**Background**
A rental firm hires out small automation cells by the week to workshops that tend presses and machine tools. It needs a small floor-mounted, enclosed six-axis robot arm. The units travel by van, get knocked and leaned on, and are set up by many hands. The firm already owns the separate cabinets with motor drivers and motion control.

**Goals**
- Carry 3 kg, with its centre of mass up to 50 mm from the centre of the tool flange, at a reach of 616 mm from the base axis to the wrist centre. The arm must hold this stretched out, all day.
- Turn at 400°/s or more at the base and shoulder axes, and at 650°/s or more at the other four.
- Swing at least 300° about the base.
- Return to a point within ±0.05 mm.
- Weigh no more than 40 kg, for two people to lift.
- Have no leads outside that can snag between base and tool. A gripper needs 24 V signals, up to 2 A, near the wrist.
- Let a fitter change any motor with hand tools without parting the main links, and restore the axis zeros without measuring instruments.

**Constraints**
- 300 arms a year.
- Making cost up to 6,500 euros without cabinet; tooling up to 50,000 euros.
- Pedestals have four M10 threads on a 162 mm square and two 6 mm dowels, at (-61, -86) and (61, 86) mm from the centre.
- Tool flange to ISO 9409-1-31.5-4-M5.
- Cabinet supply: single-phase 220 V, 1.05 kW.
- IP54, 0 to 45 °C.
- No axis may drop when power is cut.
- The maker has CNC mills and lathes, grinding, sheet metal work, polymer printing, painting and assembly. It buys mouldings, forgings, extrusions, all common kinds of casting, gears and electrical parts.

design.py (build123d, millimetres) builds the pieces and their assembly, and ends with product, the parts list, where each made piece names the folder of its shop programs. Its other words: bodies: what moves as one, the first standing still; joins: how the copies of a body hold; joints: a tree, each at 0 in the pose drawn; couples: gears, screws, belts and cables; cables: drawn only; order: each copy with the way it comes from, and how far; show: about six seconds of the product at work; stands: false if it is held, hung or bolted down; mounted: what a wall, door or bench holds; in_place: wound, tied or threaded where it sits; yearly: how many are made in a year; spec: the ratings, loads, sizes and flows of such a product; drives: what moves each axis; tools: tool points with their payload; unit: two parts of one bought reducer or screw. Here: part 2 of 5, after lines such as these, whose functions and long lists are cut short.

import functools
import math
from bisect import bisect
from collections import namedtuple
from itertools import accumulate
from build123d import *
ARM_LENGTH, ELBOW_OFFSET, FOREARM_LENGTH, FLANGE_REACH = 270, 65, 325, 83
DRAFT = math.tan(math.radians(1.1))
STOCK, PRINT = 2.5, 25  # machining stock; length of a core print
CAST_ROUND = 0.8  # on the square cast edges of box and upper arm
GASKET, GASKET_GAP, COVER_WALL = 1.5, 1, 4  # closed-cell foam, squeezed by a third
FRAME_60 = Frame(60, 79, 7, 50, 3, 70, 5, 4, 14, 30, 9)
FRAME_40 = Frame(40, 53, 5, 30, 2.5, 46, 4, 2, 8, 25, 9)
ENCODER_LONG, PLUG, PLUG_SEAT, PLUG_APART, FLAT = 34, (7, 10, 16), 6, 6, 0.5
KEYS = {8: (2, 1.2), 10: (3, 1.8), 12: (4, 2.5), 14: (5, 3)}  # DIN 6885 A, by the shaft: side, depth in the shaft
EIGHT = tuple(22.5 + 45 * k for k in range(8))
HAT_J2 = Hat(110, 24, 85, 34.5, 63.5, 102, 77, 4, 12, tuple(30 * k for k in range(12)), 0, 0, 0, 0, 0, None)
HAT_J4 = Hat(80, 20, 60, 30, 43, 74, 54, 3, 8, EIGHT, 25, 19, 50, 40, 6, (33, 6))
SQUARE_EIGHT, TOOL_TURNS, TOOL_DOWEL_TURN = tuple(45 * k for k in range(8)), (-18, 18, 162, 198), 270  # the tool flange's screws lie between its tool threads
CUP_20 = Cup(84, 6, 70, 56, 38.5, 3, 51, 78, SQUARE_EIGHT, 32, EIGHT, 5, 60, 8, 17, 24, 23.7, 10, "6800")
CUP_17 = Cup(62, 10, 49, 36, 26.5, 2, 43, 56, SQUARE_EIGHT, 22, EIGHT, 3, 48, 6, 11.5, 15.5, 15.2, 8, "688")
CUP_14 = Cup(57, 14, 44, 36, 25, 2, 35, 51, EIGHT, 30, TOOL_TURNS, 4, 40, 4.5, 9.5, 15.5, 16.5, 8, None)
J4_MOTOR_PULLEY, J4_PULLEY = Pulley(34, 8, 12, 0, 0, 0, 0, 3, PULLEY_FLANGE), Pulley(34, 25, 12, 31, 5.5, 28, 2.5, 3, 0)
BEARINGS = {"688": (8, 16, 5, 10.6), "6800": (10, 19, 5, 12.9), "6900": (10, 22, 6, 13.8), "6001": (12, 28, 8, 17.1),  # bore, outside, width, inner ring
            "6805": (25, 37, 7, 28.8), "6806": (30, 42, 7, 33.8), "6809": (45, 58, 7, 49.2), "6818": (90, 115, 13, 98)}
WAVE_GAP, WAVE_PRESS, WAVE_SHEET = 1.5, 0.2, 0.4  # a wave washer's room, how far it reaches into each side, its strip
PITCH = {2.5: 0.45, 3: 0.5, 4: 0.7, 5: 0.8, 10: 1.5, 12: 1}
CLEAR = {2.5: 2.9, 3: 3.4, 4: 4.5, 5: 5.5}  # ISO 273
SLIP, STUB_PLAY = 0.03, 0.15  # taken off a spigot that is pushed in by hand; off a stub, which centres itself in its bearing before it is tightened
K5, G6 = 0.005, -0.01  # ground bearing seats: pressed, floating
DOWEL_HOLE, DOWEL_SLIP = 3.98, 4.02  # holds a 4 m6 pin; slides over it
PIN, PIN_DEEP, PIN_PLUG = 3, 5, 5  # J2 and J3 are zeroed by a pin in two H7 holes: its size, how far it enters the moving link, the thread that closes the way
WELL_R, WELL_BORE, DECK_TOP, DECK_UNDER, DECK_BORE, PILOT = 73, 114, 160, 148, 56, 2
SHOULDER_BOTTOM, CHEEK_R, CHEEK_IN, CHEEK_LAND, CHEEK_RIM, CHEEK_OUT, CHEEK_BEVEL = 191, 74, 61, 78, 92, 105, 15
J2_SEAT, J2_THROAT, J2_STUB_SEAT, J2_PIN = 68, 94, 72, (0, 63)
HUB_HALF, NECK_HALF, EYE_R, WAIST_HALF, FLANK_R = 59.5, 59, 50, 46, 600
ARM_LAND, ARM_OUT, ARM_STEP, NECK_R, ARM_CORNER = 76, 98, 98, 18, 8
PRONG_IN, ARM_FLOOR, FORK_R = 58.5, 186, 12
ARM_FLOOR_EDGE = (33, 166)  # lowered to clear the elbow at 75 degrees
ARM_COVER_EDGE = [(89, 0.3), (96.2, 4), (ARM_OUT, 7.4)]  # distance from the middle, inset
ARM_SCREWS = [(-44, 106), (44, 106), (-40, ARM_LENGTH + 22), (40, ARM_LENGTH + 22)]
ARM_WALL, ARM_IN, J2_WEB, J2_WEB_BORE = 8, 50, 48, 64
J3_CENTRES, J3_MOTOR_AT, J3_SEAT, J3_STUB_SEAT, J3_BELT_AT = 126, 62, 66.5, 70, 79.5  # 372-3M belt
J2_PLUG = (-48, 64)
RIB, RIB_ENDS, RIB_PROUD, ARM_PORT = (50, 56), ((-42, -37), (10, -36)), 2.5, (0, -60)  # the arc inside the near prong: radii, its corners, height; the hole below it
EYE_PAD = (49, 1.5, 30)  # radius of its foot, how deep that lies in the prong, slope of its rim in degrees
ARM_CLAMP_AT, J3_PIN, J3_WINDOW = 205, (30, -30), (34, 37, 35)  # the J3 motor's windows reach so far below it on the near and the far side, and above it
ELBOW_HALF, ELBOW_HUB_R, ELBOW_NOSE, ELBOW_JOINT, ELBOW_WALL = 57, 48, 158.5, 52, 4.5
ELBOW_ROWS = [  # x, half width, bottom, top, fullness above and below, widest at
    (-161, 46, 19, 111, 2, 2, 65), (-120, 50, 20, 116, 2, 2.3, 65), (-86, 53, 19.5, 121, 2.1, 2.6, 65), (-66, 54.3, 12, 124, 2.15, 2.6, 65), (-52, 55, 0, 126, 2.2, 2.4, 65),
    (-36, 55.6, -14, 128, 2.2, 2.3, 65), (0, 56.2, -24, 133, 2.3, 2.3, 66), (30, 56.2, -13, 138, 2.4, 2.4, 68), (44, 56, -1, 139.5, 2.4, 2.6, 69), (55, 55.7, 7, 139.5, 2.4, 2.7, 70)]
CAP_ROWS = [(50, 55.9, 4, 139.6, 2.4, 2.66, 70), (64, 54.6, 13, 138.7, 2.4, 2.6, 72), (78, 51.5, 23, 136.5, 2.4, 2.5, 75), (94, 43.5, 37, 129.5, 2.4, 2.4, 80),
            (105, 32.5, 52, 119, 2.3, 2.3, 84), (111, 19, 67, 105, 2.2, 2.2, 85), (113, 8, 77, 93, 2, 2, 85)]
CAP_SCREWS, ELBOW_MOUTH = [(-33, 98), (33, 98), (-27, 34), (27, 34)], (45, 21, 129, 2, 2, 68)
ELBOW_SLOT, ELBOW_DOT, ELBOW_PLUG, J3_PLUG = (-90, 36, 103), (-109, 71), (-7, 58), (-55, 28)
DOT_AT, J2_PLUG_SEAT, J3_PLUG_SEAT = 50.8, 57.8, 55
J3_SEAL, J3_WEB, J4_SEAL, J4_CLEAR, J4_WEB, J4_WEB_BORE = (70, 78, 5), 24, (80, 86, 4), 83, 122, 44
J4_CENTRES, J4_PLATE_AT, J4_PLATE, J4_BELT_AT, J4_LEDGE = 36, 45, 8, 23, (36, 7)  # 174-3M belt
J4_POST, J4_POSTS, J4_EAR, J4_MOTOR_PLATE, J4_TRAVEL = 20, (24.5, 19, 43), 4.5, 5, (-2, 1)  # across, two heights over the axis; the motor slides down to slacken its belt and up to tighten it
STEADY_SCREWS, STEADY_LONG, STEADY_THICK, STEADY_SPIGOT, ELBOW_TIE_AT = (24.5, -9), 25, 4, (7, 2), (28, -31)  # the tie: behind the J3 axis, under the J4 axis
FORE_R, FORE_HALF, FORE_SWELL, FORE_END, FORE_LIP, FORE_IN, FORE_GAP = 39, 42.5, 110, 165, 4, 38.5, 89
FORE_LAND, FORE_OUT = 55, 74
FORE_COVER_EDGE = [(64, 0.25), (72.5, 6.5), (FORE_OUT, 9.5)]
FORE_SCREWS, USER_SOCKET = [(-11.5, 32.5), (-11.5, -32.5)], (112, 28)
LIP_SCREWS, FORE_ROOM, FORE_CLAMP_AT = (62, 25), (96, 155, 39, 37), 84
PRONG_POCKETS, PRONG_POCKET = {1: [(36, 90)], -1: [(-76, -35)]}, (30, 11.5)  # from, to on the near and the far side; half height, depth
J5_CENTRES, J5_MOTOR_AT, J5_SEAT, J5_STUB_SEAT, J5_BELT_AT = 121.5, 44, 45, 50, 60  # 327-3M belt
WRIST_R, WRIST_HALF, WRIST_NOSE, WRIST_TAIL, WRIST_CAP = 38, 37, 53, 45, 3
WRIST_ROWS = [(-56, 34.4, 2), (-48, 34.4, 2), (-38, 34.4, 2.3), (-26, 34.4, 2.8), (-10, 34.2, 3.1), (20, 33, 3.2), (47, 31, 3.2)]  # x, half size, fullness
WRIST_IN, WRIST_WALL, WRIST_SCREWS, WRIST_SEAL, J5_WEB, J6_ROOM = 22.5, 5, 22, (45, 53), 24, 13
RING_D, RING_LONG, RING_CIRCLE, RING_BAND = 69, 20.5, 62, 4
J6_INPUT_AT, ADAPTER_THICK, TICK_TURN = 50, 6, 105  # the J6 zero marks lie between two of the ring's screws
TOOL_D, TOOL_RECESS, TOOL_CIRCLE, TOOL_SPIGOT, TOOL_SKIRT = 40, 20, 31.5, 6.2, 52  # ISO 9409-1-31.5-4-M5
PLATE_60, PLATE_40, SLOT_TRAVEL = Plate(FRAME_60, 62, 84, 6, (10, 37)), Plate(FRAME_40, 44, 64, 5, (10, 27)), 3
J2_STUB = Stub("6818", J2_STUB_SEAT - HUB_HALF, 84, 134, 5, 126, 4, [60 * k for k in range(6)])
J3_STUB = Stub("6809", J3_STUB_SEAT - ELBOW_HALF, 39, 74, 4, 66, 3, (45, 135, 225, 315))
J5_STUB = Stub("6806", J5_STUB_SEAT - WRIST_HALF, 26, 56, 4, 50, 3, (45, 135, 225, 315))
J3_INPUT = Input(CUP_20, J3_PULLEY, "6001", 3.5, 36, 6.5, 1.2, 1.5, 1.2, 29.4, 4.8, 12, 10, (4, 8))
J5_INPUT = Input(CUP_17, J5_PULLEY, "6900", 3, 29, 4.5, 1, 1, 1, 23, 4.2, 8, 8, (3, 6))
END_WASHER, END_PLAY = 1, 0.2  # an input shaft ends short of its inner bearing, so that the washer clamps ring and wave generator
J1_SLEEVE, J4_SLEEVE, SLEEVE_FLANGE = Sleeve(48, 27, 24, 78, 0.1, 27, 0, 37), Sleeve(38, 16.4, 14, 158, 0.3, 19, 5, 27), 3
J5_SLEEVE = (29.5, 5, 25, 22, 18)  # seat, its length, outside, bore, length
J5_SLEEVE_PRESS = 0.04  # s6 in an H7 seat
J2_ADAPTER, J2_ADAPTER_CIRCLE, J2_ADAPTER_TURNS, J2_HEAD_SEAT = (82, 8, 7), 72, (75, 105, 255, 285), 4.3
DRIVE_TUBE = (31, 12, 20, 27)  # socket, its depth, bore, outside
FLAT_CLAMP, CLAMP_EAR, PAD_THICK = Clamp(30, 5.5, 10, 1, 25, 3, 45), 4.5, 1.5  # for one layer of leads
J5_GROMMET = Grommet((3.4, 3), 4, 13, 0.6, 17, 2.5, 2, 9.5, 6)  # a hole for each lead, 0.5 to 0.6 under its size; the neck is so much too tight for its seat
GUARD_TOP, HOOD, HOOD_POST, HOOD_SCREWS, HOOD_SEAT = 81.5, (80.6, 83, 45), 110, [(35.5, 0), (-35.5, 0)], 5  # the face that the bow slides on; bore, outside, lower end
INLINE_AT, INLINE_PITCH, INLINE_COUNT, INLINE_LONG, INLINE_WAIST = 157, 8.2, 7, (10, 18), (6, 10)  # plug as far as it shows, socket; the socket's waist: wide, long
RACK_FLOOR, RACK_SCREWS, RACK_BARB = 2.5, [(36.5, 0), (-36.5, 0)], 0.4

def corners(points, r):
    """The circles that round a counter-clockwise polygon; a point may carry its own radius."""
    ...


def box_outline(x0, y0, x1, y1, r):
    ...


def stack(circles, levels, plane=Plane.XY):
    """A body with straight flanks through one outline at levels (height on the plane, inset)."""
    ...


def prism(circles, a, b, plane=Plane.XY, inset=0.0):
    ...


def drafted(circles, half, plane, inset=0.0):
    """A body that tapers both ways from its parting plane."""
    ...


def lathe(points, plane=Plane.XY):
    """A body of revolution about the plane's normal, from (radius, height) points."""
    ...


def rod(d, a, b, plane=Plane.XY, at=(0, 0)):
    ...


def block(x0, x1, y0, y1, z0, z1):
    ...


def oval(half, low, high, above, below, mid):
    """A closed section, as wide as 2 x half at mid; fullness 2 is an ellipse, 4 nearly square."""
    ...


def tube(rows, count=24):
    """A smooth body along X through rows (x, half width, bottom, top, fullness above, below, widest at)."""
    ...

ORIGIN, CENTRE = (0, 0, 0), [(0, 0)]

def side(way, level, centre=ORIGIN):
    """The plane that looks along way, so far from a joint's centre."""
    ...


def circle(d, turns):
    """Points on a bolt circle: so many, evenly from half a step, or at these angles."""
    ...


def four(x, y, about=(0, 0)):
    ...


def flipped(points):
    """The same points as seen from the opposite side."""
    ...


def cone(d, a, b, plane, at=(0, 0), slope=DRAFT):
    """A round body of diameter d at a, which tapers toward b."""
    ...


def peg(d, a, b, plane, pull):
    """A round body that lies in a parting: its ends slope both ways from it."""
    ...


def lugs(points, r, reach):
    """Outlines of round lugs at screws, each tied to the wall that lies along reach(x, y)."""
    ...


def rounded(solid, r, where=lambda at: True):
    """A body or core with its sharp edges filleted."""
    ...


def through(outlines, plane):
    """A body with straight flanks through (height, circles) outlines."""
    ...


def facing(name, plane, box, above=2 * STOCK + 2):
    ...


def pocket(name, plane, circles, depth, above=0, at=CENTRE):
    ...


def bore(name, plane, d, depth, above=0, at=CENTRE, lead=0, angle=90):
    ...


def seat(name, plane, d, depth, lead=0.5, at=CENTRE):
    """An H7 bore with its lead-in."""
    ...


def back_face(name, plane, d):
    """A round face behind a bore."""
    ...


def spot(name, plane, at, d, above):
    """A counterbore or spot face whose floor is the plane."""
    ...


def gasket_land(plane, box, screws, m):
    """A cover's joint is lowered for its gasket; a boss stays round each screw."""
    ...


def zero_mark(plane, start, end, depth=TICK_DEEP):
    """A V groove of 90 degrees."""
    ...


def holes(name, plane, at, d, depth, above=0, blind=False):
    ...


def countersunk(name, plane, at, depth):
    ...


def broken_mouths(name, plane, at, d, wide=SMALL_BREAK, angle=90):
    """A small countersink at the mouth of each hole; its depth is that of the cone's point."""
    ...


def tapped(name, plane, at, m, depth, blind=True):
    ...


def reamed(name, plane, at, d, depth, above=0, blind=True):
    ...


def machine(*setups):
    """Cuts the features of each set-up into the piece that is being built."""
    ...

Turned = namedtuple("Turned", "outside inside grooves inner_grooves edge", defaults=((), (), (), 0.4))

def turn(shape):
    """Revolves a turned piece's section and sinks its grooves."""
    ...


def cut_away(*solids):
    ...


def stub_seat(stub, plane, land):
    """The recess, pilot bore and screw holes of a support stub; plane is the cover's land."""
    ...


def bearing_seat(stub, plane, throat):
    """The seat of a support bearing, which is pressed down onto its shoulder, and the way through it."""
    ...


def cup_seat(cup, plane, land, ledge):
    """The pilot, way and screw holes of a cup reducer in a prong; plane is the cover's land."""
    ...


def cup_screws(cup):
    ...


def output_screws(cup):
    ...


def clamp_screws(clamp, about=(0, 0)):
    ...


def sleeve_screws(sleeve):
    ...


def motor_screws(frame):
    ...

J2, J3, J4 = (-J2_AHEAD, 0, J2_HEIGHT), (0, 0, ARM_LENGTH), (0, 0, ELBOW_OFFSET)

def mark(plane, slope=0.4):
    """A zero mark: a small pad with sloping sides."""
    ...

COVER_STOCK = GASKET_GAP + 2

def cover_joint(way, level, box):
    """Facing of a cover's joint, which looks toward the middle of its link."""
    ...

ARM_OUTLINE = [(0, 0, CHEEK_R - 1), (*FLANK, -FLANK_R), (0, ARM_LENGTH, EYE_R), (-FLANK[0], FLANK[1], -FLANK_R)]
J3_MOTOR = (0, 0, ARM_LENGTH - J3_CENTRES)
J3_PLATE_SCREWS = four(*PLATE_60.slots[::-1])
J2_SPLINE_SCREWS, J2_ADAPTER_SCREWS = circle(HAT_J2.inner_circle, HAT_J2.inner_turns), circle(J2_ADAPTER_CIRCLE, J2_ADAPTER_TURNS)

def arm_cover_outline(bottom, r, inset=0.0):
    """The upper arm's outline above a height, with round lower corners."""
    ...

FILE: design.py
def rib_pad():
    """A pad inside the near prong; facing the eye leaves an arc of it."""
    (front, front_top), (rear, rear_top) = RIB_ENDS
    eye, face = side("+Y", -PRONG_IN, J3), lambda u: box_outline(-PRONG_IN - 3, -70, RIB_PROUD - PRONG_IN - abs(u) * DRAFT, 0, 1)
    outline = corners([(front, front_top), (front + 1, -70), (rear, -70), (rear, rear_top), (0, rear_top + 1)], 1)
    return rod(2 * RIB[1], -2, RIB_PROUD + 1, eye) & (Pos(*J3) * prism(outline, 0, ARM_LAND, Plane.XZ)) & (Pos(*J3) * through([(u, face(u)) for u in (-60, 0, 60)], Plane.YZ))


def eye_pad():
    """Stock for facing the eye inside the near prong; its rim slopes, so that the cut leaves no sharp edge."""
    (foot, sunk, slope), eye, high = EYE_PAD, side("+Y", -PRONG_IN, J3), 5
    cone = Solid.make_cone(foot, foot - high / math.tan(math.radians(slope)), high, eye.offset(-sunk))
    return cone & peg(2 * RIB[0], -2, STOCK - 1.3, eye, "+X")


@functools.cache
def arm_casting():
    land, far = ARM_LAND + STOCK, CHEEK_R + 6

    def front(u):
        """The front outline at a distance from the parting: neck, and the wider fork."""
        lean = abs(u) * DRAFT
        half = [(NECK_HALF - lean, -far - 5, 2), (NECK_HALF - lean, ARM_STEP + lean, NECK_R), (land + 1 - lean, ARM_STEP + lean, 1.2), (land + 1 - lean, ARM_LENGTH + far, 2)]
        return corners(half + [(-y, v, r) for y, v, r in half[::-1]], 2)

    def gap(u, floor):
        return box_outline(-PRONG_IN - abs(u) * DRAFT, floor, PRONG_IN + abs(u) * DRAFT, ARM_LENGTH + far, FORK_R)

    edge, drop = ARM_FLOOR_EDGE
    slope = (ARM_FLOOR - 1 - drop) / (WAIST_HALF - edge)
    floors = [(-60, drop - slope * (60 - WAIST_HALF)), (-edge, ARM_FLOOR - 1), (0, ARM_FLOOR), (edge, ARM_FLOOR - 1), (60, drop - slope * (60 - WAIST_HALF))]
    with BuildPart() as p:
        add(prism(ARM_OUTLINE, -land - 3, land + 3, Plane.XZ))
        add(through([(u, front(u)) for u in (-far, 0, far)], Plane.YZ), mode=Mode.INTERSECT)
        cut_away(through([(u, gap(u, floor)) for u, floor in floors], Plane.YZ))
        add(rounded(p.part, CAST_ROUND, lambda at: abs(at.Y) < land - 1 and abs(abs(at.X) - edge) > 0.1), mode=Mode.REPLACE)  # along both flanks
        add(peg(2 * CHEEK_R, -HUB_HALF - STOCK + 0.5, HUB_HALF + STOCK - 0.5, Plane.XZ, "+X"))
        add([rib_pad(), eye_pad()])
        add(mark(side("-X", CHEEK_R - 0.2, (0, 5 - HUB_HALF, 0))))
        add(mark(side("-X", EYE_R - 0.2, (0, -PRONG_IN - 7, ARM_LENGTH))))
    return p.part


def arm_prints():
    near, far, out = side("-Y", 0), side("+Y", 0), ARM_LAND + PRINT
    v, (near_low, far_low, high) = J3_MOTOR[2], J3_WINDOW

    def window(half, low, high, a, b):
        return drafted(box_outline(a, low, b, high, 5), half, Plane.YZ)

    return [
        peg(J2_WEB_BORE - 2 * STOCK, J2_WEB - 8, HUB_HALF + PRINT, near, "+X"), peg(BEARINGS[J2_STUB.bearing][1] - 5 - 2 * STOCK, 30, HUB_HALF + PRINT, far, "+X"),
        window(FRAME_60.side / 2 + 1.5, v - near_low, v + high, -out, -ARM_IN + 14), window(FRAME_60.side / 2 + 1.5, v - far_low, v + high, ARM_IN - 14, out)]


def eye_print():
    """The core through both eyes of the fork."""
    return peg(BEARINGS[J3_STUB.bearing][1] + 1 - 2 * STOCK, -ARM_LAND - PRINT, ARM_LAND + PRINT, side("-Y", 0, J3), "+X")


@functools.cache
def arm_core():
    """The room of hub, neck and motor bay."""
    with BuildPart() as p:
        add(rounded(prism(ARM_OUTLINE, -ARM_IN + 6, J2_WEB - STOCK, Plane.XZ, ARM_WALL), 3))
        add(rounded(prism(arm_cover_outline(CHEEK_R - 4, 6, ARM_WALL + 0.5), -ARM_IN - 1, ARM_IN + 1, Plane.XZ), 3))
        roof = ARM_FLOOR - ARM_WALL
        add(prism(corners([(-90, -90), (90, -90), (90, roof - 62), (28, roof), (-28, roof), (-90, roof - 62)], 5), -80, 80, Plane.XZ), mode=Mode.INTERSECT)
        add(arm_prints())
    return p.part


def arm_side(way):
    return [facing("cover land", side(way, ARM_LAND), (-60, ARM_STEP - 8, 60, ARM_LENGTH + EYE_R + 3)), bore("hub face", side(way, HUB_HALF), 2 * CHEEK_R + 3, 0, STOCK + 2),
            tapped("cover screws", side(way, ARM_LAND), ARM_SCREWS, 3, 7)]


ARM_NEAR = [
    *arm_side("-Y"),
    seat("J2 circular spline", side("-Y", HUB_HALF), HAT_J2.inner, PILOT),
    seat("J2 adapter", side("-Y", HUB_HALF - PILOT), J2_WEB_BORE, HUB_HALF - J2_WEB + 2, lead=0.3),
    holes("J2 spline screws", side("-Y", HUB_HALF - PILOT), J2_SPLINE_SCREWS, CLEAR[4], HUB_HALF - J2_WEB + 1),
    tapped("J2 adapter screws", side("-Y", HUB_HALF - PILOT), J2_ADAPTER_SCREWS, 4, HUB_HALF - PILOT - J2_WEB + 0.5, blind=False),
    pocket("motor plate bed", side("-Y", ARM_LAND, J3_MOTOR), box_outline(-PLATE_60.wide / 2 - 0.5, -PLATE_60.long / 2 - 5, PLATE_60.wide / 2 + 0.5, PLATE_60.long / 2 + 3, 6.5), ARM_LAND - J3_MOTOR_AT),
    spot("plug seat", side("-Y", J2_PLUG_SEAT), [J2_PLUG], 8, 5), tapped("spare thread", side("-Y", J2_PLUG_SEAT), [J2_PLUG], 4, 7.5),
    tapped("motor plate screws", side("-Y", J3_MOTOR_AT, J3_MOTOR), J3_PLATE_SCREWS, 4, 9),
    *cup_seat(CUP_20, side("-Y", ARM_LAND, J3), ARM_LAND - J3_SEAT, J3_SEAT - PRONG_IN + RIB_PROUD),
    back_face("inside of the eye", side("+Y", -PRONG_IN - 0.3, J3), 2 * RIB[0]),
    tapped("leak test port", side("-Y", ARM_LAND, J3), [ARM_PORT], 4, ARM_LAND - PRONG_IN + 1, blind=False)]
ARM_FAR = [
    *arm_side("+Y"),
    *bearing_seat(J2_STUB, side("+Y", HUB_HALF), 4),
    bore("J2 adapter face", side("+Y", -J2_WEB), HAT_J2.inner_circle + 11, 0, STOCK + 1),
    bore("O-ring lead-in", side("+Y", -J2_WEB), J2_WEB_BORE - 0.4, 3.5, lead=1.1, angle=60),
    spot("spline screw seats", side("+Y", -J2_WEB - J2_HEAD_SEAT), J2_SPLINE_SCREWS, 7.5, J2_HEAD_SEAT),
    *stub_seat(J3_STUB, side("+Y", ARM_LAND, J3), ARM_LAND - J3_STUB_SEAT),
    reamed("J2 mastering pin", side("+Y", HUB_HALF), [J2_PIN], PIN, PIN_DEEP),
    tapped("J3 mastering plug", side("+Y", ARM_LAND, J3), [J3_PIN], PIN_PLUG, PIN_PLUG + 1.5),
    reamed("J3 mastering pin", side("+Y", ARM_LAND, J3), [J3_PIN], PIN, ARM_LAND - PRONG_IN + 0.5, blind=False),
    tapped("plug rack", side("+Y", ARM_LAND, (0, 0, INLINE_AT)), RACK_SCREWS, 3, 7),
    tapped("cable clamp", side("+Y", ARM_LAND), clamp_screws(FLAT_CLAMP, (0, ARM_CLAMP_AT)), FLAT_CLAMP.screw, 6.5)]


def make_upper_arm():
    with BuildPart() as p:
        add(arm_casting())
        cut_away(arm_core(), eye_print())
        machine(ARM_NEAR, ARM_FAR)
    return p.part


ARM_JOINT, ARM_SCREW_SEAT = ARM_LAND + GASKET_GAP, 90
ARM_COVER_OUTLINE, ARM_HOLLOW = arm_cover_outline(ARM_STEP + 1, ARM_CORNER), arm_cover_outline(ARM_STEP + 1 + COVER_WALL, 6, COVER_WALL)


ARM_LUGS = lugs(ARM_SCREWS, 4.2, lambda x, z: (x / 5, 4 if z > ARM_LENGTH else -8))


def arm_cover_casting():
    return stack(ARM_COVER_OUTLINE, [(ARM_JOINT - COVER_STOCK, -0.03), *ARM_COVER_EDGE], Plane.XZ)


@functools.cache
def arm_cover_core():
    """The room of belt and harness."""
    joint = ARM_JOINT - COVER_STOCK - 1
    with BuildPart() as p:
        add(stack(ARM_HOLLOW, [(joint, -0.1), (ARM_COVER_EDGE[0][0] - 1, 0.4), (ARM_OUT - COVER_WALL, 3)], Plane.XZ))
        fillet(p.edges().group_by(Axis.Y)[0], 2)
        cut_away(*[stack(lug, [(joint - 1, 0), (ARM_OUT, -0.6)], Plane.XZ) for lug in ARM_LUGS])
    return p.part


ARM_BOX = (-58, ARM_STEP - 3, 58, ARM_LENGTH + EYE_R + 3)
ARM_COVER = [cover_joint("+Y", ARM_LAND, ARM_BOX), gasket_land(side("+Y", -ARM_LAND), ARM_BOX, ARM_SCREWS, 3), holes("screws", side("+Y", -ARM_LAND), ARM_SCREWS, CLEAR[3], ARM_SCREW_SEAT - ARM_LAND + 1)]
ARM_COVER_OUT = [spot("counterbores", side("-Y", ARM_SCREW_SEAT), ARM_SCREWS, 6, ARM_OUT - ARM_SCREW_SEAT)]


def make_arm_cover():
    with BuildPart() as p:
        add(arm_cover_casting())
        cut_away(arm_cover_core())
        machine(ARM_COVER, ARM_COVER_OUT)
    return p.part


# ================================================================ elbow
J4_FLEX_AT = FOREARM_LENGTH - FORE_END + PILOT
J4_SPLINE_AT, J3_OUTPUT_AT = J4_FLEX_AT - HAT_J4.length, J3_SEAT + CUP_20.thick - CUP_20.length
J4_PLATE_SCREWS = four(*J4_LEDGE)
CAP_LUGS = lugs(CAP_SCREWS, 6, lambda y, z: (0.6 * y, 0.6 * (z - ELBOW_OFFSET)))


def hollowed(rows, wall):
    """Rows of the room inside a wall."""
    slope = lambda k, i: (rows[min(k + 1, len(rows) - 1)][i] - rows[max(k - 1, 0)][i]) / (rows[min(k + 1, len(rows) - 1)][0] - rows[max(k - 1, 0)][0])
    return [(r[0], *(r[i] + way * wall * math.hypot(1, slope(k, i)) for i, way in ((1, -1), (2, 1), (3, -1))), *r[4:]) for k, r in enumerate(rows)]


def elbow_slots(wall=0.0):
    """The two slots in the elbow's upper flanks, or the ribs that lie behind them."""
    x, y, z = ELBOW_SLOT
    half = [(0, 3.2 + wall), (58 + wall, 3.2 + wall), (63 + wall, 0.8 + wall / 2)]
    centres = [Vector(x, way * y, z) + Vector(0, way * y, z - ELBOW_OFFSET).normalized() * 60 for way in (1, -1)]
    return [lathe([*[(r, -u) for r, u in half], *half[::-1]], side("+X", 0, centre)) for centre in centres]


@functools.cache
def elbow_casting():
    out = ELBOW_HALF + STOCK
    with BuildPart() as p:
        add(tube([(ELBOW_ROWS[0][0] - 2, *ELBOW_ROWS[0][1:]), *ELBOW_ROWS[1:-1], (ELBOW_ROWS[-1][0] + 1.5, *ELBOW_ROWS[-1][1:])], 26))
        ends = lambda lean: box_outline(-ELBOW_NOSE - STOCK - 1 + lean, -80, ELBOW_JOINT + STOCK + 1 - lean, 170, 2)
        add(through([(-70, ends(70 * DRAFT)), (0, ends(0)), (70, ends(70 * DRAFT))], Plane.XZ), mode=Mode.INTERSECT)
        add(lathe([(0, -out), (ELBOW_HUB_R - 0.5, -out), (ELBOW_HUB_R - 0.5 + out * DRAFT, 0), (ELBOW_HUB_R - 0.5, out), (0, out)], Plane.XZ))
        cut_away(stack(box_outline(-ELBOW_HUB_R - 6, -2.5, -ELBOW_HUB_R + 1.4, 2.5, 1), [(ELBOW_HALF - 9, 0.15), (out + 1, -0.15)], Plane.XZ))  # J3 zero mark
        add(cone(13, 40, J3_PLUG_SEAT + STOCK, Plane.XZ, J3_PLUG))
        cut_away(*elbow_slots())
    return p.part


def elbow_prints():
    rear = Solid.make_loft([Plane.YZ.offset(x) * oval(*ELBOW_MOUTH) for x in (ELBOW_JOINT - 18, ELBOW_JOINT + PRINT + 5)], ruled=True)
    ends = lambda lean: box_outline(0, -80, ELBOW_JOINT + PRINT + 1 - lean, 170, 2)
    return [
        peg(J4_CLEAR - 2 * STOCK, J4_SPLINE_AT + PILOT + STOCK + 1, ELBOW_NOSE + PRINT, side("-X", 0, J4), "+Y"),
        rear & through([(-70, ends(70 * DRAFT)), (0, ends(0)), (70, ends(70 * DRAFT))], Plane.XZ),
        cone(BEARINGS[J3_STUB.bearing][1] - 5 - 2 * STOCK + 1, 35, ELBOW_HALF + PRINT, side("+Y", 0))]


def cup_print():
    """The core that leaves the room of the J3 reducer."""
    return cone(CUP_20.body - 2, J3_OUTPUT_AT + CUP_20.nose + STOCK, ELBOW_HALF + PRINT, side("-Y", 0))


@functools.cache
def elbow_core():
    """The room of the elbow, round the J3 web, the ledges of the J4 plate and the cap's bosses."""
    with BuildPart() as p:
        add(tube(hollowed(ELBOW_ROWS, ELBOW_WALL), 26))
        add(block(-J4_WEB + STOCK, ELBOW_JOINT - 14, -70, 70, -60, 150), mode=Mode.INTERSECT)
        add(rounded(rod(2 * (ELBOW_HUB_R - 7), -ELBOW_HALF + 10, J3_WEB + 3, Plane.XZ), 2))
        cut_away(rod(CUP_20.body + 16, J3_WEB - STOCK, 70, Plane.XZ), rod(BEARINGS[J3_STUB.bearing][1] + 14, -ELBOW_HALF + 11, -70, Plane.XZ))
        cut_away(rod(15, 38, 70, Plane.XZ, J3_PLUG), *elbow_slots(4))
        for way in (1, -1):
            y = sorted((way * (J4_LEDGE[0] - 6), way * 70))
            cut_away(prism(box_outline(y[0], ELBOW_OFFSET - 14, y[1], ELBOW_OFFSET + 14, 5), -J4_PLATE_AT - 14, -J4_PLATE_AT + STOCK, Plane.YZ))
        add([rod(J4_WEB_BORE - 2 * STOCK, J4_WEB - 6, J4_SPLINE_AT + 10, side("-X", 0, J4)), *elbow_prints()])
        cut_away(*[prism(lug, ELBOW_JOINT - 14.5, ELBOW_JOINT + STOCK, Plane.YZ) for lug in CAP_LUGS])
    return p.part


ELBOW_NEAR = [
    bore("hub face", side("-Y", ELBOW_HALF), 2 * ELBOW_HUB_R + 4, 0, STOCK + 1),
    bore("plug pad", side("-Y", J3_PLUG_SEAT), 18, 0, STOCK + 1, [J3_PLUG]),
    seat("J3 shaft seal", side("-Y", ELBOW_HALF), J3_SEAL[1], J3_SEAL[2], lead=0.8),
    bore("reducer room", side("-Y", ELBOW_HALF - J3_SEAL[2]), CUP_20.body + 3, ELBOW_HALF - J3_SEAL[2] - J3_OUTPUT_AT - PILOT),
    seat("J3 output", side("-Y", J3_OUTPUT_AT + PILOT), CUP_20.output, PILOT),
    holes("J3 output screws", side("-Y", J3_OUTPUT_AT), output_screws(CUP_20), CLEAR[5], J3_OUTPUT_AT - J3_WEB + STOCK + 0.5),
    tapped("spare thread", side("-Y", J3_PLUG_SEAT), [J3_PLUG], 4, 7.5),
    holes("witness dot", side("-Y", DOT_AT), [ELBOW_DOT], 2.5, 1.5, 1.5, blind=True),
    zero_mark(side("-Y", ELBOW_ROWS[0][1] + 0.4), (-ELBOW_NOSE - 1, ELBOW_OFFSET), (7 - ELBOW_NOSE, ELBOW_OFFSET))]  # J4
ELBOW_PLUG_HOLE = [tapped("leak test port", side("-Y", ELBOW_HALF), [ELBOW_PLUG], 4, 8, blind=False)]
ELBOW_FAR = [
    bore("hub face", side("+Y", ELBOW_HALF), 2 * ELBOW_HUB_R + 4, 0, STOCK + 1),
    *bearing_seat(J3_STUB, side("+Y", ELBOW_HALF), 4),
    reamed("J3 mastering pin", side("+Y", ELBOW_HALF), [J3_PIN], PIN, PIN_DEEP),
    bore("output screw face", side("+Y", -J3_WEB), CUP_20.output_circle + 11, 0, STOCK + 1),
    holes("witness dot", side("+Y", DOT_AT), flipped([ELBOW_DOT]), 2.5, 1.5, 1.5, blind=True)]
ELBOW_FRONT = [
    facing("nose", side("-X", ELBOW_NOSE, J4), (-50, -50, 50, 50)),
    seat("J4 shaft seal", side("-X", ELBOW_NOSE, J4), J4_SEAL[1], J4_SEAL[2]),
    bore("reducer room", side("-X", ELBOW_NOSE - J4_SEAL[2], J4), J4_CLEAR, ELBOW_NOSE - J4_SEAL[2] - J4_SPLINE_AT - PILOT),
    seat("J4 circular spline", side("-X", J4_SPLINE_AT + PILOT, J4), HAT_J4.inner, PILOT),
    bore("drive tube way", side("-X", J4_SPLINE_AT, J4), J4_WEB_BORE, J4_SPLINE_AT - J4_WEB + STOCK + 0.5),
    holes("J4 spline screws", side("-X", J4_SPLINE_AT, J4), circle(HAT_J4.inner_circle, EIGHT), CLEAR[3], J4_SPLINE_AT - J4_WEB + STOCK + 0.5),
    back_face("spline screw face", side("+X", -J4_WEB, J4), HAT_J4.inner_circle + 8)]
ELBOW_REAR = [
    facing("cap land", side("+X", ELBOW_JOINT), (-60, 0, 60, 143)),
    tapped("cap screws", side("+X", ELBOW_JOINT), CAP_SCREWS, 4, 8),
    pocket("plate ledges", side("+X", -J4_PLATE_AT, J4), box_outline(-J4_LEDGE[0] - 6, -20, J4_LEDGE[0] + 6, 20, 10.5), 0, STOCK + 1)]
ELBOW_LEDGES = [tapped("J4 plate screws", side("+X", -J4_PLATE_AT, J4), J4_PLATE_SCREWS, 4, 9)]


def make_elbow():
    with BuildPart() as p:
        add(elbow_casting())
        cut_away(elbow_core(), cup_print())
        machine(ELBOW_NEAR, ELBOW_PLUG_HOLE, ELBOW_FAR, ELBOW_FRONT, ELBOW_REAR, ELBOW_LEDGES)
    return p.part


CAP_SCREW_SEAT = 76
CAP_HOLLOW = hollowed(CAP_ROWS[:-2], COVER_WALL + 0.5)


@functools.cache
def cap_casting():
    return tube(CAP_ROWS, 20)


@functools.cache
def cap_core():
    """The room of the J4 motor's back and the harness loop."""
    with BuildPart() as p:
        add(tube([(CAP_HOLLOW[0][0] - 1, *CAP_HOLLOW[0][1:]), *CAP_HOLLOW[1:-1], (103, 28, 57, 115, 2.3, 2.3, 84), (108, 12, 73, 98, 2.2, 2.2, 85)], 18))
        cut_away(*[stack(lug, [(45, 0.6), (112, -0.8)], Plane.YZ) for lug in CAP_LUGS])
    return p.part


CAP_BOX = (-60, 0, 60, 143)
ELBOW_CAP = [cover_joint("-X", ELBOW_JOINT, CAP_BOX), gasket_land(side("-X", -ELBOW_JOINT), CAP_BOX, CAP_SCREWS, 4), holes("screws", side("-X", -ELBOW_JOINT), CAP_SCREWS, CLEAR[4], CAP_SCREW_SEAT - ELBOW_JOINT + 1)]
ELBOW_CAP_OUT = [spot("counterbores", side("+X", CAP_SCREW_SEAT), CAP_SCREWS, 8, 32)]


def make_elbow_cap():
    with BuildPart() as p:
        add(cap_casting())
        cut_away(cap_core())
        machine(ELBOW_CAP, ELBOW_CAP_OUT)
    return p.part


# ================================================================ forearm
J5_MOTOR, LIP_AT = (J5_CENTRES, 0, 0), FORE_END - FORE_LIP
J5_PLATE_SCREWS = four(*PLATE_40.slots)


def fore_outline(end, r, inset=0.0):
    """The forearm from the side: round at the wrist, swelling a little toward its root."""
    half = FORE_HALF - inset
    flank = corners([(0, inset - FORE_R), (FORE_SWELL, -half, 300), (end, -half), (end, half), (FORE_SWELL, half, 300), (0, FORE_R - inset)], r)
    return [(0, 0, FORE_R - inset), *flank[1:-1]]

@functools.cache
def forearm_casting():
    land, far = FORE_LAND + STOCK, FORE_HALF + 4
    rim = FORE_COVER_EDGE[0][0]

    def cover_place(z, way):
        """What is left free for a cover, between the land and the lip."""
        lean = abs(z) * DRAFT
        y = sorted((way * (land + 0.5 - lean), way * 100))
        return box_outline(-FORE_R - 15, y[0], LIP_AT - STOCK + lean, y[1], 2)

    def gap(z):
        lean = abs(z) * DRAFT
        return box_outline(-FORE_R - 15, -FORE_IN - lean, FORE_GAP + lean, FORE_IN + lean, 5)

    with BuildPart() as p:
        add(stack(fore_outline(FORE_END + 25, 12), [(-FORE_OUT - 2, 10), (-rim, 0), (rim, 0), (FORE_OUT + 2, 10)], Plane.XZ))
        add(drafted(box_outline(-FORE_R - 10, -FORE_OUT - 0.4, FORE_END + STOCK + 0.5, FORE_OUT + 0.4, 2), far, Plane.XY), mode=Mode.INTERSECT)
        cut_away(*[through([(z, cover_place(z, way)) for z in (-far, 0, far)], Plane.XY) for way in (1, -1)])
        cut_away(through([(z, gap(z)) for z in (-far, 0, far)], Plane.XY))
    return p.part


def forearm_prints():
    out, half = FORE_LAND + PRINT, FRAME_40.side / 2
    return [
        peg(J4_SLEEVE.way - 2 * STOCK, FORE_ROOM[1] - 4, FORE_END + PRINT, Plane.YZ, "+Z"),
        drafted(box_outline(J5_CENTRES - half - 3, -out, J5_CENTRES + half + 3, -25, 3), half + 1.5, Plane.XY),
        drafted(box_outline(FORE_ROOM[0] + 2, 25, FORE_ROOM[1] - 3, out, 3), 30, Plane.XY)]


def prong_print():
    """The core through both prongs."""
    return peg(BEARINGS[J5_STUB.bearing][1] + 1 - 2 * STOCK, -FORE_LAND - PRINT, FORE_LAND + PRINT, Plane.XZ, "+Z")


@functools.cache
def forearm_core():
    """The bay of the J5 motor."""
    x0, x1, y, z = FORE_ROOM
    with BuildPart() as p:
        add(rounded(prism(box_outline(x0, -z, x1, z, 4), -y - 6, y - 6, Plane.XZ), 2))
        add(rounded(prism(box_outline(x1 - 12, -z + 0.5, x1 - 0.2, z - 0.5, 3), 0, y + 0.5, Plane.XZ), 2))
        add(forearm_prints())
    return p.part


def fore_side(way, hand):
    box = (-FORE_R - 4, -FORE_HALF - 3, LIP_AT, FORE_HALF + 3) if hand > 0 else (-LIP_AT, -FORE_HALF - 3, FORE_R + 4, FORE_HALF + 3)
    land, (half, deep) = side(way, FORE_LAND), PRONG_POCKET
    return [facing("cover land", land, box, FORE_OUT - FORE_LAND + 2), tapped("cover screws", land, [(hand * x, z) for x, z in FORE_SCREWS], 3, 8),
            *[pocket("lightening pocket", land, box_outline(a, -half, b, half, 6.5), deep) for a, b in PRONG_POCKETS[hand]]]


FOREARM_NEAR = [
    *fore_side("-Y", 1),
    pocket("motor plate bed", side("-Y", FORE_LAND, J5_MOTOR), box_outline(-PLATE_40.long / 2 - 3, -PLATE_40.wide / 2 - 1, PLATE_40.long / 2 + 3, PLATE_40.wide / 2 + 1, 5.5), FORE_LAND - J5_MOTOR_AT),
    tapped("motor plate screws", side("-Y", J5_MOTOR_AT, J5_MOTOR), J5_PLATE_SCREWS, 4, J5_MOTOR_AT - FORE_ROOM[2] + 6.5, blind=False),
    *cup_seat(CUP_17, side("-Y", FORE_LAND), FORE_LAND - J5_SEAT, J5_SEAT - FORE_IN)]
FOREARM_FAR = [
    *fore_side("+Y", -1),
    *stub_seat(J5_STUB, side("+Y", FORE_LAND), FORE_LAND - J5_STUB_SEAT),
    tapped("cable clamp", side("+Y", FORE_LAND), [(-FORE_CLAMP_AT, z) for z, _ in clamp_screws(FLAT_CLAMP)], FLAT_CLAMP.screw, 6.5)]
FOREARM_ROOT = [
    facing("root", side("+X", FORE_END), (-FORE_OUT - 3, -FORE_HALF - 3, FORE_OUT + 3, FORE_HALF + 3)),
    seat("J4 flexspline", side("+X", FORE_END), HAT_J4.outer, PILOT, lead=0.4),
    bore("sleeve flange", side("+X", FORE_END - PILOT), J4_SLEEVE.recess, SLEEVE_FLANGE, lead=0.4),
    bore("harness way", side("+X", FORE_END - PILOT - SLEEVE_FLANGE), J4_SLEEVE.way, FORE_END - FORE_ROOM[1] - 4, lead=0.4),
    tapped("sleeve screws", side("+X", FORE_END - PILOT - SLEEVE_FLANGE), sleeve_screws(J4_SLEEVE), 3, FORE_END - FORE_ROOM[1] - 4, blind=False),
    tapped("J4 ring screws", side("+X", FORE_END - PILOT), circle(HAT_J4.outer_circle, HAT_J4.outer_count), 3, FORE_END - PILOT - FORE_ROOM[1] + 2, blind=False),
    zero_mark(side("+X", FORE_END), (3 - ELBOW_ROWS[0][1], 0), (-10 - ELBOW_ROWS[0][1], 0)),  # J4
    countersunk("cover screws", side("+X", FORE_END), four(*LIP_SCREWS), FORE_LIP + 0.5)]  # the cones hold each cover at its height over the gasket
FOREARM_TOP = [
    tapped("user socket", side("+Z", FORE_HALF), [USER_SOCKET], 12, FORE_HALF - FORE_ROOM[3] + 0.5, blind=False),
    zero_mark(side("+Z", FORE_R), (0, 1 - FORE_IN), (0, -FORE_IN - 7))]  # J5


def make_forearm():
    with BuildPart() as p:
        add(forearm_casting())
        cut_away(forearm_core(), prong_print())
        machine(FOREARM_ROOT, FOREARM_NEAR, FOREARM_FAR, FOREARM_TOP)
    return p.part


FORE_JOINT, FORE_SCREW_SEAT = FORE_LAND + GASKET_GAP, 64
FORE_HOLLOW = fore_outline(LIP_AT - 9.5, 8, COVER_WALL)


FORE_LUGS = lugs(FORE_SCREWS, 4.4, lambda x, z: (x / 4, z / 4))


@functools.cache
def fore_cover_casting():
    joint = FORE_JOINT - COVER_STOCK
    with BuildPart() as p:
        add(stack(fore_outline(FORE_END + 25, 12), [(joint, -0.03), *FORE_COVER_EDGE], Plane.XZ))
        cut_away(stack(box_outline(LIP_AT + COVER_STOCK, -60, 220, 60, 2), [(joint - 1, 0), (FORE_OUT + 1, -22 * DRAFT)], Plane.XZ))
    return p.part


@functools.cache
def fore_cover_core():
    """The room of belt and harness."""
    joint = FORE_JOINT - COVER_STOCK - 1
    with BuildPart() as p:
        add(stack(FORE_HOLLOW, [(joint, -0.1), (FORE_COVER_EDGE[0][0] - 1, 0.3), (FORE_OUT - COVER_WALL + 0.5, 5.5)], Plane.XZ))
        fillet(p.edges().group_by(Axis.Y)[0], 2)
        cut_away(*[stack(lug, [(joint - 1, 0), (FORE_OUT, -0.6)], Plane.XZ) for lug in FORE_LUGS])
    return p.part


FORE_BOX = (-FORE_END - 3, -FORE_HALF - 3, FORE_R + 3, FORE_HALF + 3)
FORE_COVER = [
    cover_joint("+Y", FORE_LAND, FORE_BOX), gasket_land(side("+Y", -FORE_LAND), FORE_BOX, flipped(FORE_SCREWS), 3),
    bore("room of the input flange", side("+Y", -FORE_JOINT), CUP_17.flange + 0.6, J5_INPUT.plate + 0.5),
    holes("nose screws", side("+Y", -FORE_LAND), flipped(FORE_SCREWS), CLEAR[3], FORE_SCREW_SEAT - FORE_LAND + 1)]
FORE_COVER_OUT = [spot("counterbores", side("-Y", FORE_SCREW_SEAT), FORE_SCREWS, 6.5, FORE_OUT - FORE_SCREW_SEAT)]
FORE_COVER_END = [
    facing("end", side("+X", LIP_AT), (-FORE_OUT - 2, -FORE_HALF - 2, -FORE_LAND + 2, FORE_HALF + 2)),
    tapped("screws from behind", side("+X", LIP_AT), [(-LIP_SCREWS[0], way * LIP_SCREWS[1]) for way in (1, -1)], 3, 7)]


def make_forearm_cover():
    with BuildPart() as p:
        add(fore_cover_casting())
        cut_away(fore_cover_core())
        machine(FORE_COVER, FORE_COVER_OUT, FORE_COVER_END)
    return p.part


# ================================================================ wrist
J5_OUTPUT_AT = J5_SEAT + CUP_17.thick - CUP_17.length
J5_SLEEVE_AT = WRIST_HALF - BEARINGS[J5_STUB.bearing][2] - 1 - J5_SLEEVE[1]
RING_SCREWS = circle(RING_CIRCLE, [30 * k for k in range(12) if k % 3])
WRIST_CAP_SCREWS = four(WRIST_SCREWS, WRIST_SCREWS)
RING_PROUD_SCREWS = circle(RING_CIRCLE, [90 * k for k in range(4)])


@functools.cache
def wrist_casting():
    with BuildPart() as p:
        add(tube([(x + math.copysign(1.5, x) * (abs(x) in (56, 47)), half, -half, half, n, n, 0) for x, half, n in WRIST_ROWS], 14))
        ends = lambda lean: box_outline(-WRIST_NOSE - STOCK - 0.5 + lean, -60, WRIST_TAIL + STOCK + 0.5 - lean, 60, 2)
        add(through([(-45, ends(45 * DRAFT)), (0, ends(0)), (45, ends(45 * DRAFT))], Plane.XY), mode=Mode.INTERSECT)
        add(peg(2 * WRIST_R, -WRIST_HALF - STOCK + 0.5, WRIST_HALF + STOCK - 0.5, Plane.XZ, "+Z"))
    return p.part


@functools.cache
def wrist_core():
    """The square room of the J6 motor, open at both ends, and the hollow of the hub."""
    with BuildPart() as p:
        add(prism(box_outline(-WRIST_IN, -WRIST_IN, WRIST_IN, WRIST_IN, 10), -WRIST_NOSE + 3, WRIST_TAIL - 3, Plane.YZ))
        add([rounded(rod(2 * (WRIST_R - WRIST_WALL), 1 - WRIST_IN, WRIST_IN - 1, Plane.XZ), 3), *wrist_prints()])
    return p.part


def wrist_prints():
    return [peg(2 * WRIST_IN - 1, WRIST_NOSE - 8, WRIST_NOSE + PRINT, side("-X", 0), "+Z"), peg(2 * WRIST_IN - 1, WRIST_TAIL - 8, WRIST_TAIL + PRINT, side("+X", 0), "+Z")]


WRIST_NEAR = [
    facing("hub face", side("-Y", WRIST_HALF), (-WRIST_R - 2, -WRIST_R - 2, WRIST_R + 2, WRIST_R + 2)),
    bore("reducer room", side("-Y", WRIST_HALF), CUP_17.body + 2, WRIST_HALF - J5_OUTPUT_AT - 1.5),
    seat("J5 output", side("-Y", J5_OUTPUT_AT + 1.5), CUP_17.output, 1.5, lead=0.3),
    holes("J5 output screws", side("-Y", J5_OUTPUT_AT), output_screws(CUP_17), CLEAR[3], J5_OUTPUT_AT - J5_WEB + 3)]
WRIST_FAR = [
    facing("hub face", side("+Y", WRIST_HALF), (-WRIST_R - 2, -WRIST_R - 2, WRIST_R + 2, WRIST_R + 2)),
    *bearing_seat(J5_STUB, side("+Y", WRIST_HALF), 1),
    seat("cable sleeve", side("+Y", J5_SLEEVE_AT + J5_SLEEVE[1]), J5_SLEEVE[0], J5_SLEEVE[1], lead=0.4),
    bore("screw way", side("+Y", J5_SLEEVE_AT), CUP_17.output_circle + 6.2, 4),
    bore("output screw face", side("+Y", -J5_WEB), CUP_17.output_circle + 6.2, 0, 4)]
WRIST_FRONT = [
    facing("nose", side("-X", WRIST_NOSE), (-38, -38, 38, 38)),
    seat("J6 reducer", side("-X", WRIST_NOSE), CUP_14.flange, J6_ROOM, lead=0.3),
    tapped("ring screws", side("-X", WRIST_NOSE), RING_SCREWS + RING_PROUD_SCREWS, 2.5, 9)]
WRIST_BACK = [
    facing("tail", side("+X", WRIST_TAIL), (-35, -35, 35, 35)), bore("gasket rebate", side("+X", WRIST_TAIL), WRIST_SEAL[1], GASKET_GAP),
    tapped("cap screws", side("+X", WRIST_TAIL), WRIST_CAP_SCREWS, 2.5, 6)]
WRIST_TOP = [zero_mark(side("+Z", WRIST_R), (0, -WRIST_HALF - 1), (0, 7 - WRIST_HALF))]  # J5


def make_wrist():
    with BuildPart() as p:
        add(wrist_casting())
        cut_away(wrist_core())
        machine(WRIST_FRONT, WRIST_BACK, WRIST_NEAR, WRIST_FAR, WRIST_TOP)
    return p.part


# ================================================================ turned pieces
def ring_groove(d, cord, at):
    """An O-ring's groove in a spigot of diameter d: squeezed by a fifth, filled to 74%."""
    return round(d - 1.6 * cord, 1), at - 2 / 3 * cord, at + 2 / 3 * cord


def stub_shape(stub):
    """The bearing's inner ring slides on it; a wave washer at the shoulder keeps the bearing in its seat."""
    bore_d, outside, width, inner = BEARINGS[stub.bearing]
    end, shoulder, pilot = -stub.reach - width, WAVE_GAP - stub.reach, WAVE_GAP + 1.5 - stub.reach
    return Turned([(bore_d + G6, end, shoulder), (inner - 1, shoulder, pilot), (outside + 1 - STUB_PLAY, pilot, 0), (stub.flange, 0, stub.thick)], [(stub.bore, end, pilot + 4), (outside - 7, pilot + 4, stub.thick)], edge=0.5)


def stub_holes(stub):
    return [holes("screws", Plane.XY.offset(stub.thick), circle(stub.circle, stub.turns), CLEAR[stub.screw], stub.thick + 0.5)]


J2_STUB_HOLES = [*stub_holes(J2_STUB), tapped("mastering plug", Plane.XY.offset(J2_STUB.thick), [J2_PIN], PIN_PLUG, J2_STUB.thick + 0.5, blind=False)]


def input_bearing(drive):
    """Where the bearing beside the pulley begins and ends; the shaft's other one lies beyond the wave generator."""
    end = drive.top - drive.lip
    return end - BEARINGS[drive.bearing][2], end


def inner_bearing_at(cup):
    return -cup.hub - BEARINGS[cup.bearing][2]


def input_groove(drive):
    return ring_groove(drive.cup.mouth, drive.cord, -1 - 2 / 3 * drive.cord)


def input_flange_shape(drive):
    cup, outside, (first, last) = drive.cup, BEARINGS[drive.bearing][1], input_bearing(drive)
    spigot, end = -2 - 4 / 3 * drive.cord - 0.2, first - drive.clip - 1.8
    steps = [(drive.boss, end, spigot)] if end < spigot else []
    start = min(end, spigot)
    return Turned([*steps, (cup.mouth - SLIP, spigot, 0), (cup.flange - 0.4, 0, drive.plate), (drive.boss, drive.plate, drive.top)], [(outside, start, last), (outside - 4, last, drive.top)],
                  [input_groove(drive)], [(drive.groove, first - drive.clip - 0.1, first)], 0.3)


def input_flange_holes(drive):
    return [holes("screws", Plane.XY.offset(drive.plate), cup_screws(drive.cup), CLEAR[3], drive.plate + 0.5)]


def input_shaft_shape(drive):
    cup, (bore_d, _, _, inner), (first, last) = drive.cup, BEARINGS[drive.bearing], input_bearing(drive)
    return Turned([(cup.shaft - 0.005, inner_bearing_at(cup) + END_PLAY, -cup.mouth_deep), (math.floor(inner - 0.6), -cup.mouth_deep, first), (bore_d + K5, first, last),
                   (bore_d - 0.01, last, last + drive.pulley.nose_long + drive.pulley.width)], edge=0.3)


def input_keys(drive):
    """Shaft, length and middle of the keys of wave generator and pulley."""
    cup, pulley = drive.cup, drive.pulley
    return [(cup.shaft, drive.cam_key, -(cup.mouth_deep + cup.hub) / 2), (pulley.bore, drive.pulley_key, input_bearing(drive)[1] + (pulley.nose_long + pulley.width) / 2)]


def key_outline(shaft, length, middle=0):
    r = KEYS[shaft][0] / 2
    return [(0, middle + way * (length / 2 - r), r) for way in (-1, 1)]


def input_keyways(drive):
    return [pocket(f"{name} keyway", side("+X", shaft / 2), key_outline(shaft, length, middle), KEYS[shaft][1]) for name, (shaft, length, middle) in zip(("wave generator", "pulley"), input_keys(drive))]


def input_end_thread(drive):
    m, length = drive.end_screw
    return [tapped("end screw", side("-Z", -inner_bearing_at(drive.cup) - END_PLAY), CENTRE, m, length - END_WASHER + 1.5 * PITCH[m] - END_PLAY + 0.1)]


def sleeve_shape(sleeve):
    flange, nose = SLEEVE_FLANGE - sleeve.play, [(sleeve.way - sleeve.play, -sleeve.nose, 0)] if sleeve.nose else []
    return Turned([*nose, (sleeve.recess - 2 * sleeve.play, 0, flange), (sleeve.outside, flange, sleeve.length)], [(sleeve.bore, -sleeve.nose, sleeve.length)])


def sleeve_holes(sleeve):
    return [countersunk("screws", Plane.XY.offset(SLEEVE_FLANGE - sleeve.play), sleeve_screws(sleeve), SLEEVE_FLANGE)]


J5_SLEEVE_SHAPE = Turned([(J5_SLEEVE[0] + J5_SLEEVE_PRESS, 0, J5_SLEEVE[1]), (J5_SLEEVE[2], J5_SLEEVE[1], J5_SLEEVE[4])],
                         [(J5_SLEEVE[3], 0, J5_SLEEVE[4] - J5_GROMMET.wall), (J5_GROMMET.neck, J5_SLEEVE[4] - J5_GROMMET.wall, J5_SLEEVE[4])])
J2_ADAPTER_GROOVE = ring_groove(J2_WEB_BORE, 1.5, J2_ADAPTER[2] - 2.5)
J2_ADAPTER_SHAPE = Turned([(J2_ADAPTER[0], -J2_ADAPTER[1], 0), (J2_WEB_BORE - SLIP, 0, J2_ADAPTER[2])], [(FRAME_60.pilot, -J2_ADAPTER[1], J2_ADAPTER[2])], [J2_ADAPTER_GROOVE])
J2_ADAPTER_HOLES = [
    holes("fixing screws", side("-Z", J2_ADAPTER[1]), J2_ADAPTER_SCREWS, CLEAR[4], J2_ADAPTER[1] + 0.5),
    tapped("posts", side("-Z", J2_ADAPTER[1]), HOOD_SCREWS, 4, J2_ADAPTER[1] + 0.5, blind=False),
    tapped("motor screws", side("-Z", J2_ADAPTER[1]), motor_screws(FRAME_60), 5, J2_ADAPTER[1] + 0.5, blind=False)]
J6_ADAPTER_GROOVE = ring_groove(CUP_14.mouth, 1, 1.7)
J6_ADAPTER_SHAPE = Turned([(CUP_14.flange - 0.4, -ADAPTER_THICK, 0), (CUP_14.mouth - SLIP, 0, 3.5)], [(FRAME_40.pilot, -ADAPTER_THICK, 3.5)], [J6_ADAPTER_GROOVE], edge=0.3)
J6_ADAPTER_HOLES = [holes("reducer screws", side("-Z", ADAPTER_THICK), cup_screws(CUP_14), CLEAR[3], ADAPTER_THICK + 0.5),
                    tapped("motor screws", side("-Z", ADAPTER_THICK), flipped(motor_screws(FRAME_40)), 4, ADAPTER_THICK + 0.5, blind=False)]
RING_STEP, RING_FACE = J6_INPUT_AT + CUP_14.thick - WRIST_NOSE, Plane.XY.offset(RING_LONG)
RING_SHAPE = Turned([(RING_D - 1, 0, RING_BAND), (RING_D, RING_BAND, RING_LONG)],
                    [(CUP_14.flange, 0, RING_STEP), (CUP_14.body + 1, RING_STEP, RING_LONG - 1), (TOOL_SKIRT + 3, RING_LONG - 1, RING_LONG)], edge=0.3)
RING_SCREW_SEAT = RING_LONG - 3.5
RING_HOLES = [holes("screws", RING_FACE, RING_SCREWS + RING_PROUD_SCREWS, CLEAR[2.5], RING_LONG + 0.5), spot("counterbores", Plane.XY.offset(RING_SCREW_SEAT), RING_SCREWS, 5, 3.5),
              zero_mark(RING_FACE, *circle(TOOL_SKIRT + 2, [TICK_TURN]), *circle(RING_D - 3, [TICK_TURN]), 0.4)]
RING_THREADS = [tapped("reducer screws", side("-Z", -RING_STEP), cup_screws(CUP_14), 3, 5.8)]
J6_OUTPUT_AT = J6_INPUT_AT + CUP_14.length
TOOL_THICK = FLANGE_REACH - J6_OUTPUT_AT
TOOL_FACE, TOOL_STEP, TOOL_SCREW_SEAT = Plane.XY.offset(TOOL_THICK), TOOL_THICK - TOOL_SPIGOT, TOOL_THICK - 4.2
TOOL_SHAPE = Turned([(TOOL_SKIRT, -1.5, TOOL_STEP), (TOOL_D - 0.02, TOOL_STEP, TOOL_THICK)], [(CUP_14.output, -1.5, 0), (8, 0, TOOL_THICK - 4), (TOOL_RECESS, TOOL_THICK - 4, TOOL_THICK)])
TOOL_SCREWS, TOOL_DOWEL = output_screws(CUP_14), circle(CUP_14.output_circle, [TOOL_DOWEL_TURN])
TOOL_THREADS, TOOL_PIN = circle(TOOL_CIRCLE, 4), circle(TOOL_CIRCLE, [90])
TOOL_HOLES = [
    tapped("tool screws", TOOL_FACE, TOOL_THREADS, 5, TOOL_THICK + 0.5, blind=False),
    reamed("tool pin", TOOL_FACE, TOOL_PIN, 5, 5),
    holes("fixing screws", TOOL_FACE, TOOL_SCREWS, CLEAR[4], TOOL_THICK + 0.5), spot("counterbores", Plane.XY.offset(TOOL_SCREW_SEAT), TOOL_SCREWS, 7.5, TOOL_THICK - TOOL_SCREW_SEAT),
    broken_mouths("mouths of the tool holes", TOOL_FACE, TOOL_THREADS + TOOL_PIN, 5), broken_mouths("mouths of the counterbores", TOOL_FACE, TOOL_SCREWS, 7.5),
    zero_mark(Plane.XY.offset(TOOL_STEP), *circle(TOOL_D + 7, [TICK_TURN]), *circle(TOOL_SKIRT + 1, [TICK_TURN]), 0.4)]
TOOL_BACK = [reamed("dowel", side("-Z", 0), [(x, -y) for x, y in TOOL_DOWEL], DOWEL_HOLE, 4)]
TUBE_AT = J4_FLEX_AT - HAT_J4.shaft_long + DRIVE_TUBE[1]
J4_BEARING_AT = J4_BELT_AT + J4_PULLEY.width + J4_PULLEY.nose_long + BEARINGS["6805"][2]
TUBE_SEAT, TUBE_LONG = (TUBE_AT - J4_BEARING_AT, TUBE_AT - J4_BEARING_AT + BEARINGS["6805"][2]), TUBE_AT - J4_BELT_AT + J4_PULLEY.hub_long
TUBE_SHAPE = Turned([(DRIVE_TUBE[0], 0, DRIVE_TUBE[1] + 2), (DRIVE_TUBE[3], DRIVE_TUBE[1] + 2, TUBE_SEAT[0]), (HAT_J4.shaft + K5, *TUBE_SEAT), (HAT_J4.shaft - 0.01, TUBE_SEAT[1], TUBE_LONG)],
                    [(HAT_J4.shaft + SLIP, 0, DRIVE_TUBE[1]), (DRIVE_TUBE[2], DRIVE_TUBE[1], TUBE_LONG)])
TUBE_CUTS = [[tapped("set screw", side(way, DRIVE_TUBE[0] / 2), [(0, DRIVE_TUBE[1] / 2)], 3, 4, blind=False),
              facing("pulley flat", side(way, HAT_J4.shaft / 2 - FLAT), (-8, TUBE_LONG - J4_PULLEY.hub_long - 0.5, 8, TUBE_LONG + 1), 1)] for way in ("+X", "+Y")]


def turned(shape, *setups):
    with BuildPart() as p:
        turn(shape)
        machine(*setups)
    return p.part


def make_j2_stub():
    return turned(stub_shape(J2_STUB), J2_STUB_HOLES)


def make_j3_stub():
    return turned(stub_shape(J3_STUB), stub_holes(J3_STUB))


def make_j5_stub():
    return turned(stub_shape(J5_STUB), stub_holes(J5_STUB))


def make_j3_input_flange():
    return turned(input_flange_shape(J3_INPUT), input_flange_holes(J3_INPUT))


def make_j5_input_flange():
    return turned(input_flange_shape(J5_INPUT), input_flange_holes(J5_INPUT))


def make_j3_input_shaft():
    return turned(input_shaft_shape(J3_INPUT), input_keyways(J3_INPUT), input_end_thread(J3_INPUT))


def make_j5_input_shaft():
    return turned(input_shaft_shape(J5_INPUT), input_keyways(J5_INPUT), input_end_thread(J5_INPUT))


def make_j1_sleeve():
    """An acetal tube, screwed to the shoulder, that keeps the harness off the spinning bore of the reducer; 1 mm lies between them."""
    return turned(sleeve_shape(J1_SLEEVE), sleeve_holes(J1_SLEEVE))


def make_j4_sleeve():
    """A PA12 tube, piloted in the forearm and screwed to it, that keeps the harness off the spinning shaft (1.3 mm away) and drive tube (1.8 mm)."""
    return turned(sleeve_shape(J4_SLEEVE), sleeve_holes(J4_SLEEVE))


def make_j5_sleeve():
    """An aluminium tube, pressed into the wrist, with which it turns and expands: it keeps the J6 leads off the steel stub, and its grommet takes their twist."""
    return turned(J5_SLEEVE_SHAPE)


def make_j2_adapter():
    return turned(J2_ADAPTER_SHAPE, J2_ADAPTER_HOLES)


def make_j6_adapter():
    return turned(J6_ADAPTER_SHAPE, J6_ADAPTER_HOLES)


def make_flange_ring():
    return turned(RING_SHAPE, RING_HOLES, RING_THREADS)


def make_tool_flange():
    return turned(TOOL_SHAPE, TOOL_HOLES, TOOL_BACK)


def make_drive_tube():
    return turned(TUBE_SHAPE, *TUBE_CUTS)


# ================================================================ plates
def plate_outline(plate):
    return box_outline(-plate.long / 2, -plate.wide / 2, plate.long / 2, plate.wide / 2, 7)


def plate_cuts(frame, thick, slots):
    top, half = Plane.XY.offset(thick), CLEAR[4] / 2
    return [seat("motor pilot", top, frame.pilot, thick + 0.5, lead=0), tapped("motor screws", top, motor_screws(frame), frame.screw, thick + 0.5, blind=False),
            pocket("tensioning slots", top, [(-SLOT_TRAVEL / 2, 0, half), (SLOT_TRAVEL / 2, 0, half)], thick + 0.5, at=slots)]


def mirrored(half):
    """An outline from its right half, which runs from the bottom upward."""
    return half + [(-x, y, r) for x, y, r in half[::-1] if x]


# The J4 plate carries the drive tube's bearing; the belt runs behind it, in view of the cap's opening, and the motor stands on posts behind the belt.
# The bearing alone locates it: it floats 0.25 on its four screws, which are tightened once the tube turns freely, before the belt goes on.
J4_POST_PLACES, STEADY_PLACES = [(way * J4_POSTS[0], z) for way in (1, -1) for z in J4_POSTS[1:]], [(way * STEADY_SCREWS[0], STEADY_SCREWS[1]) for way in (1, -1)]
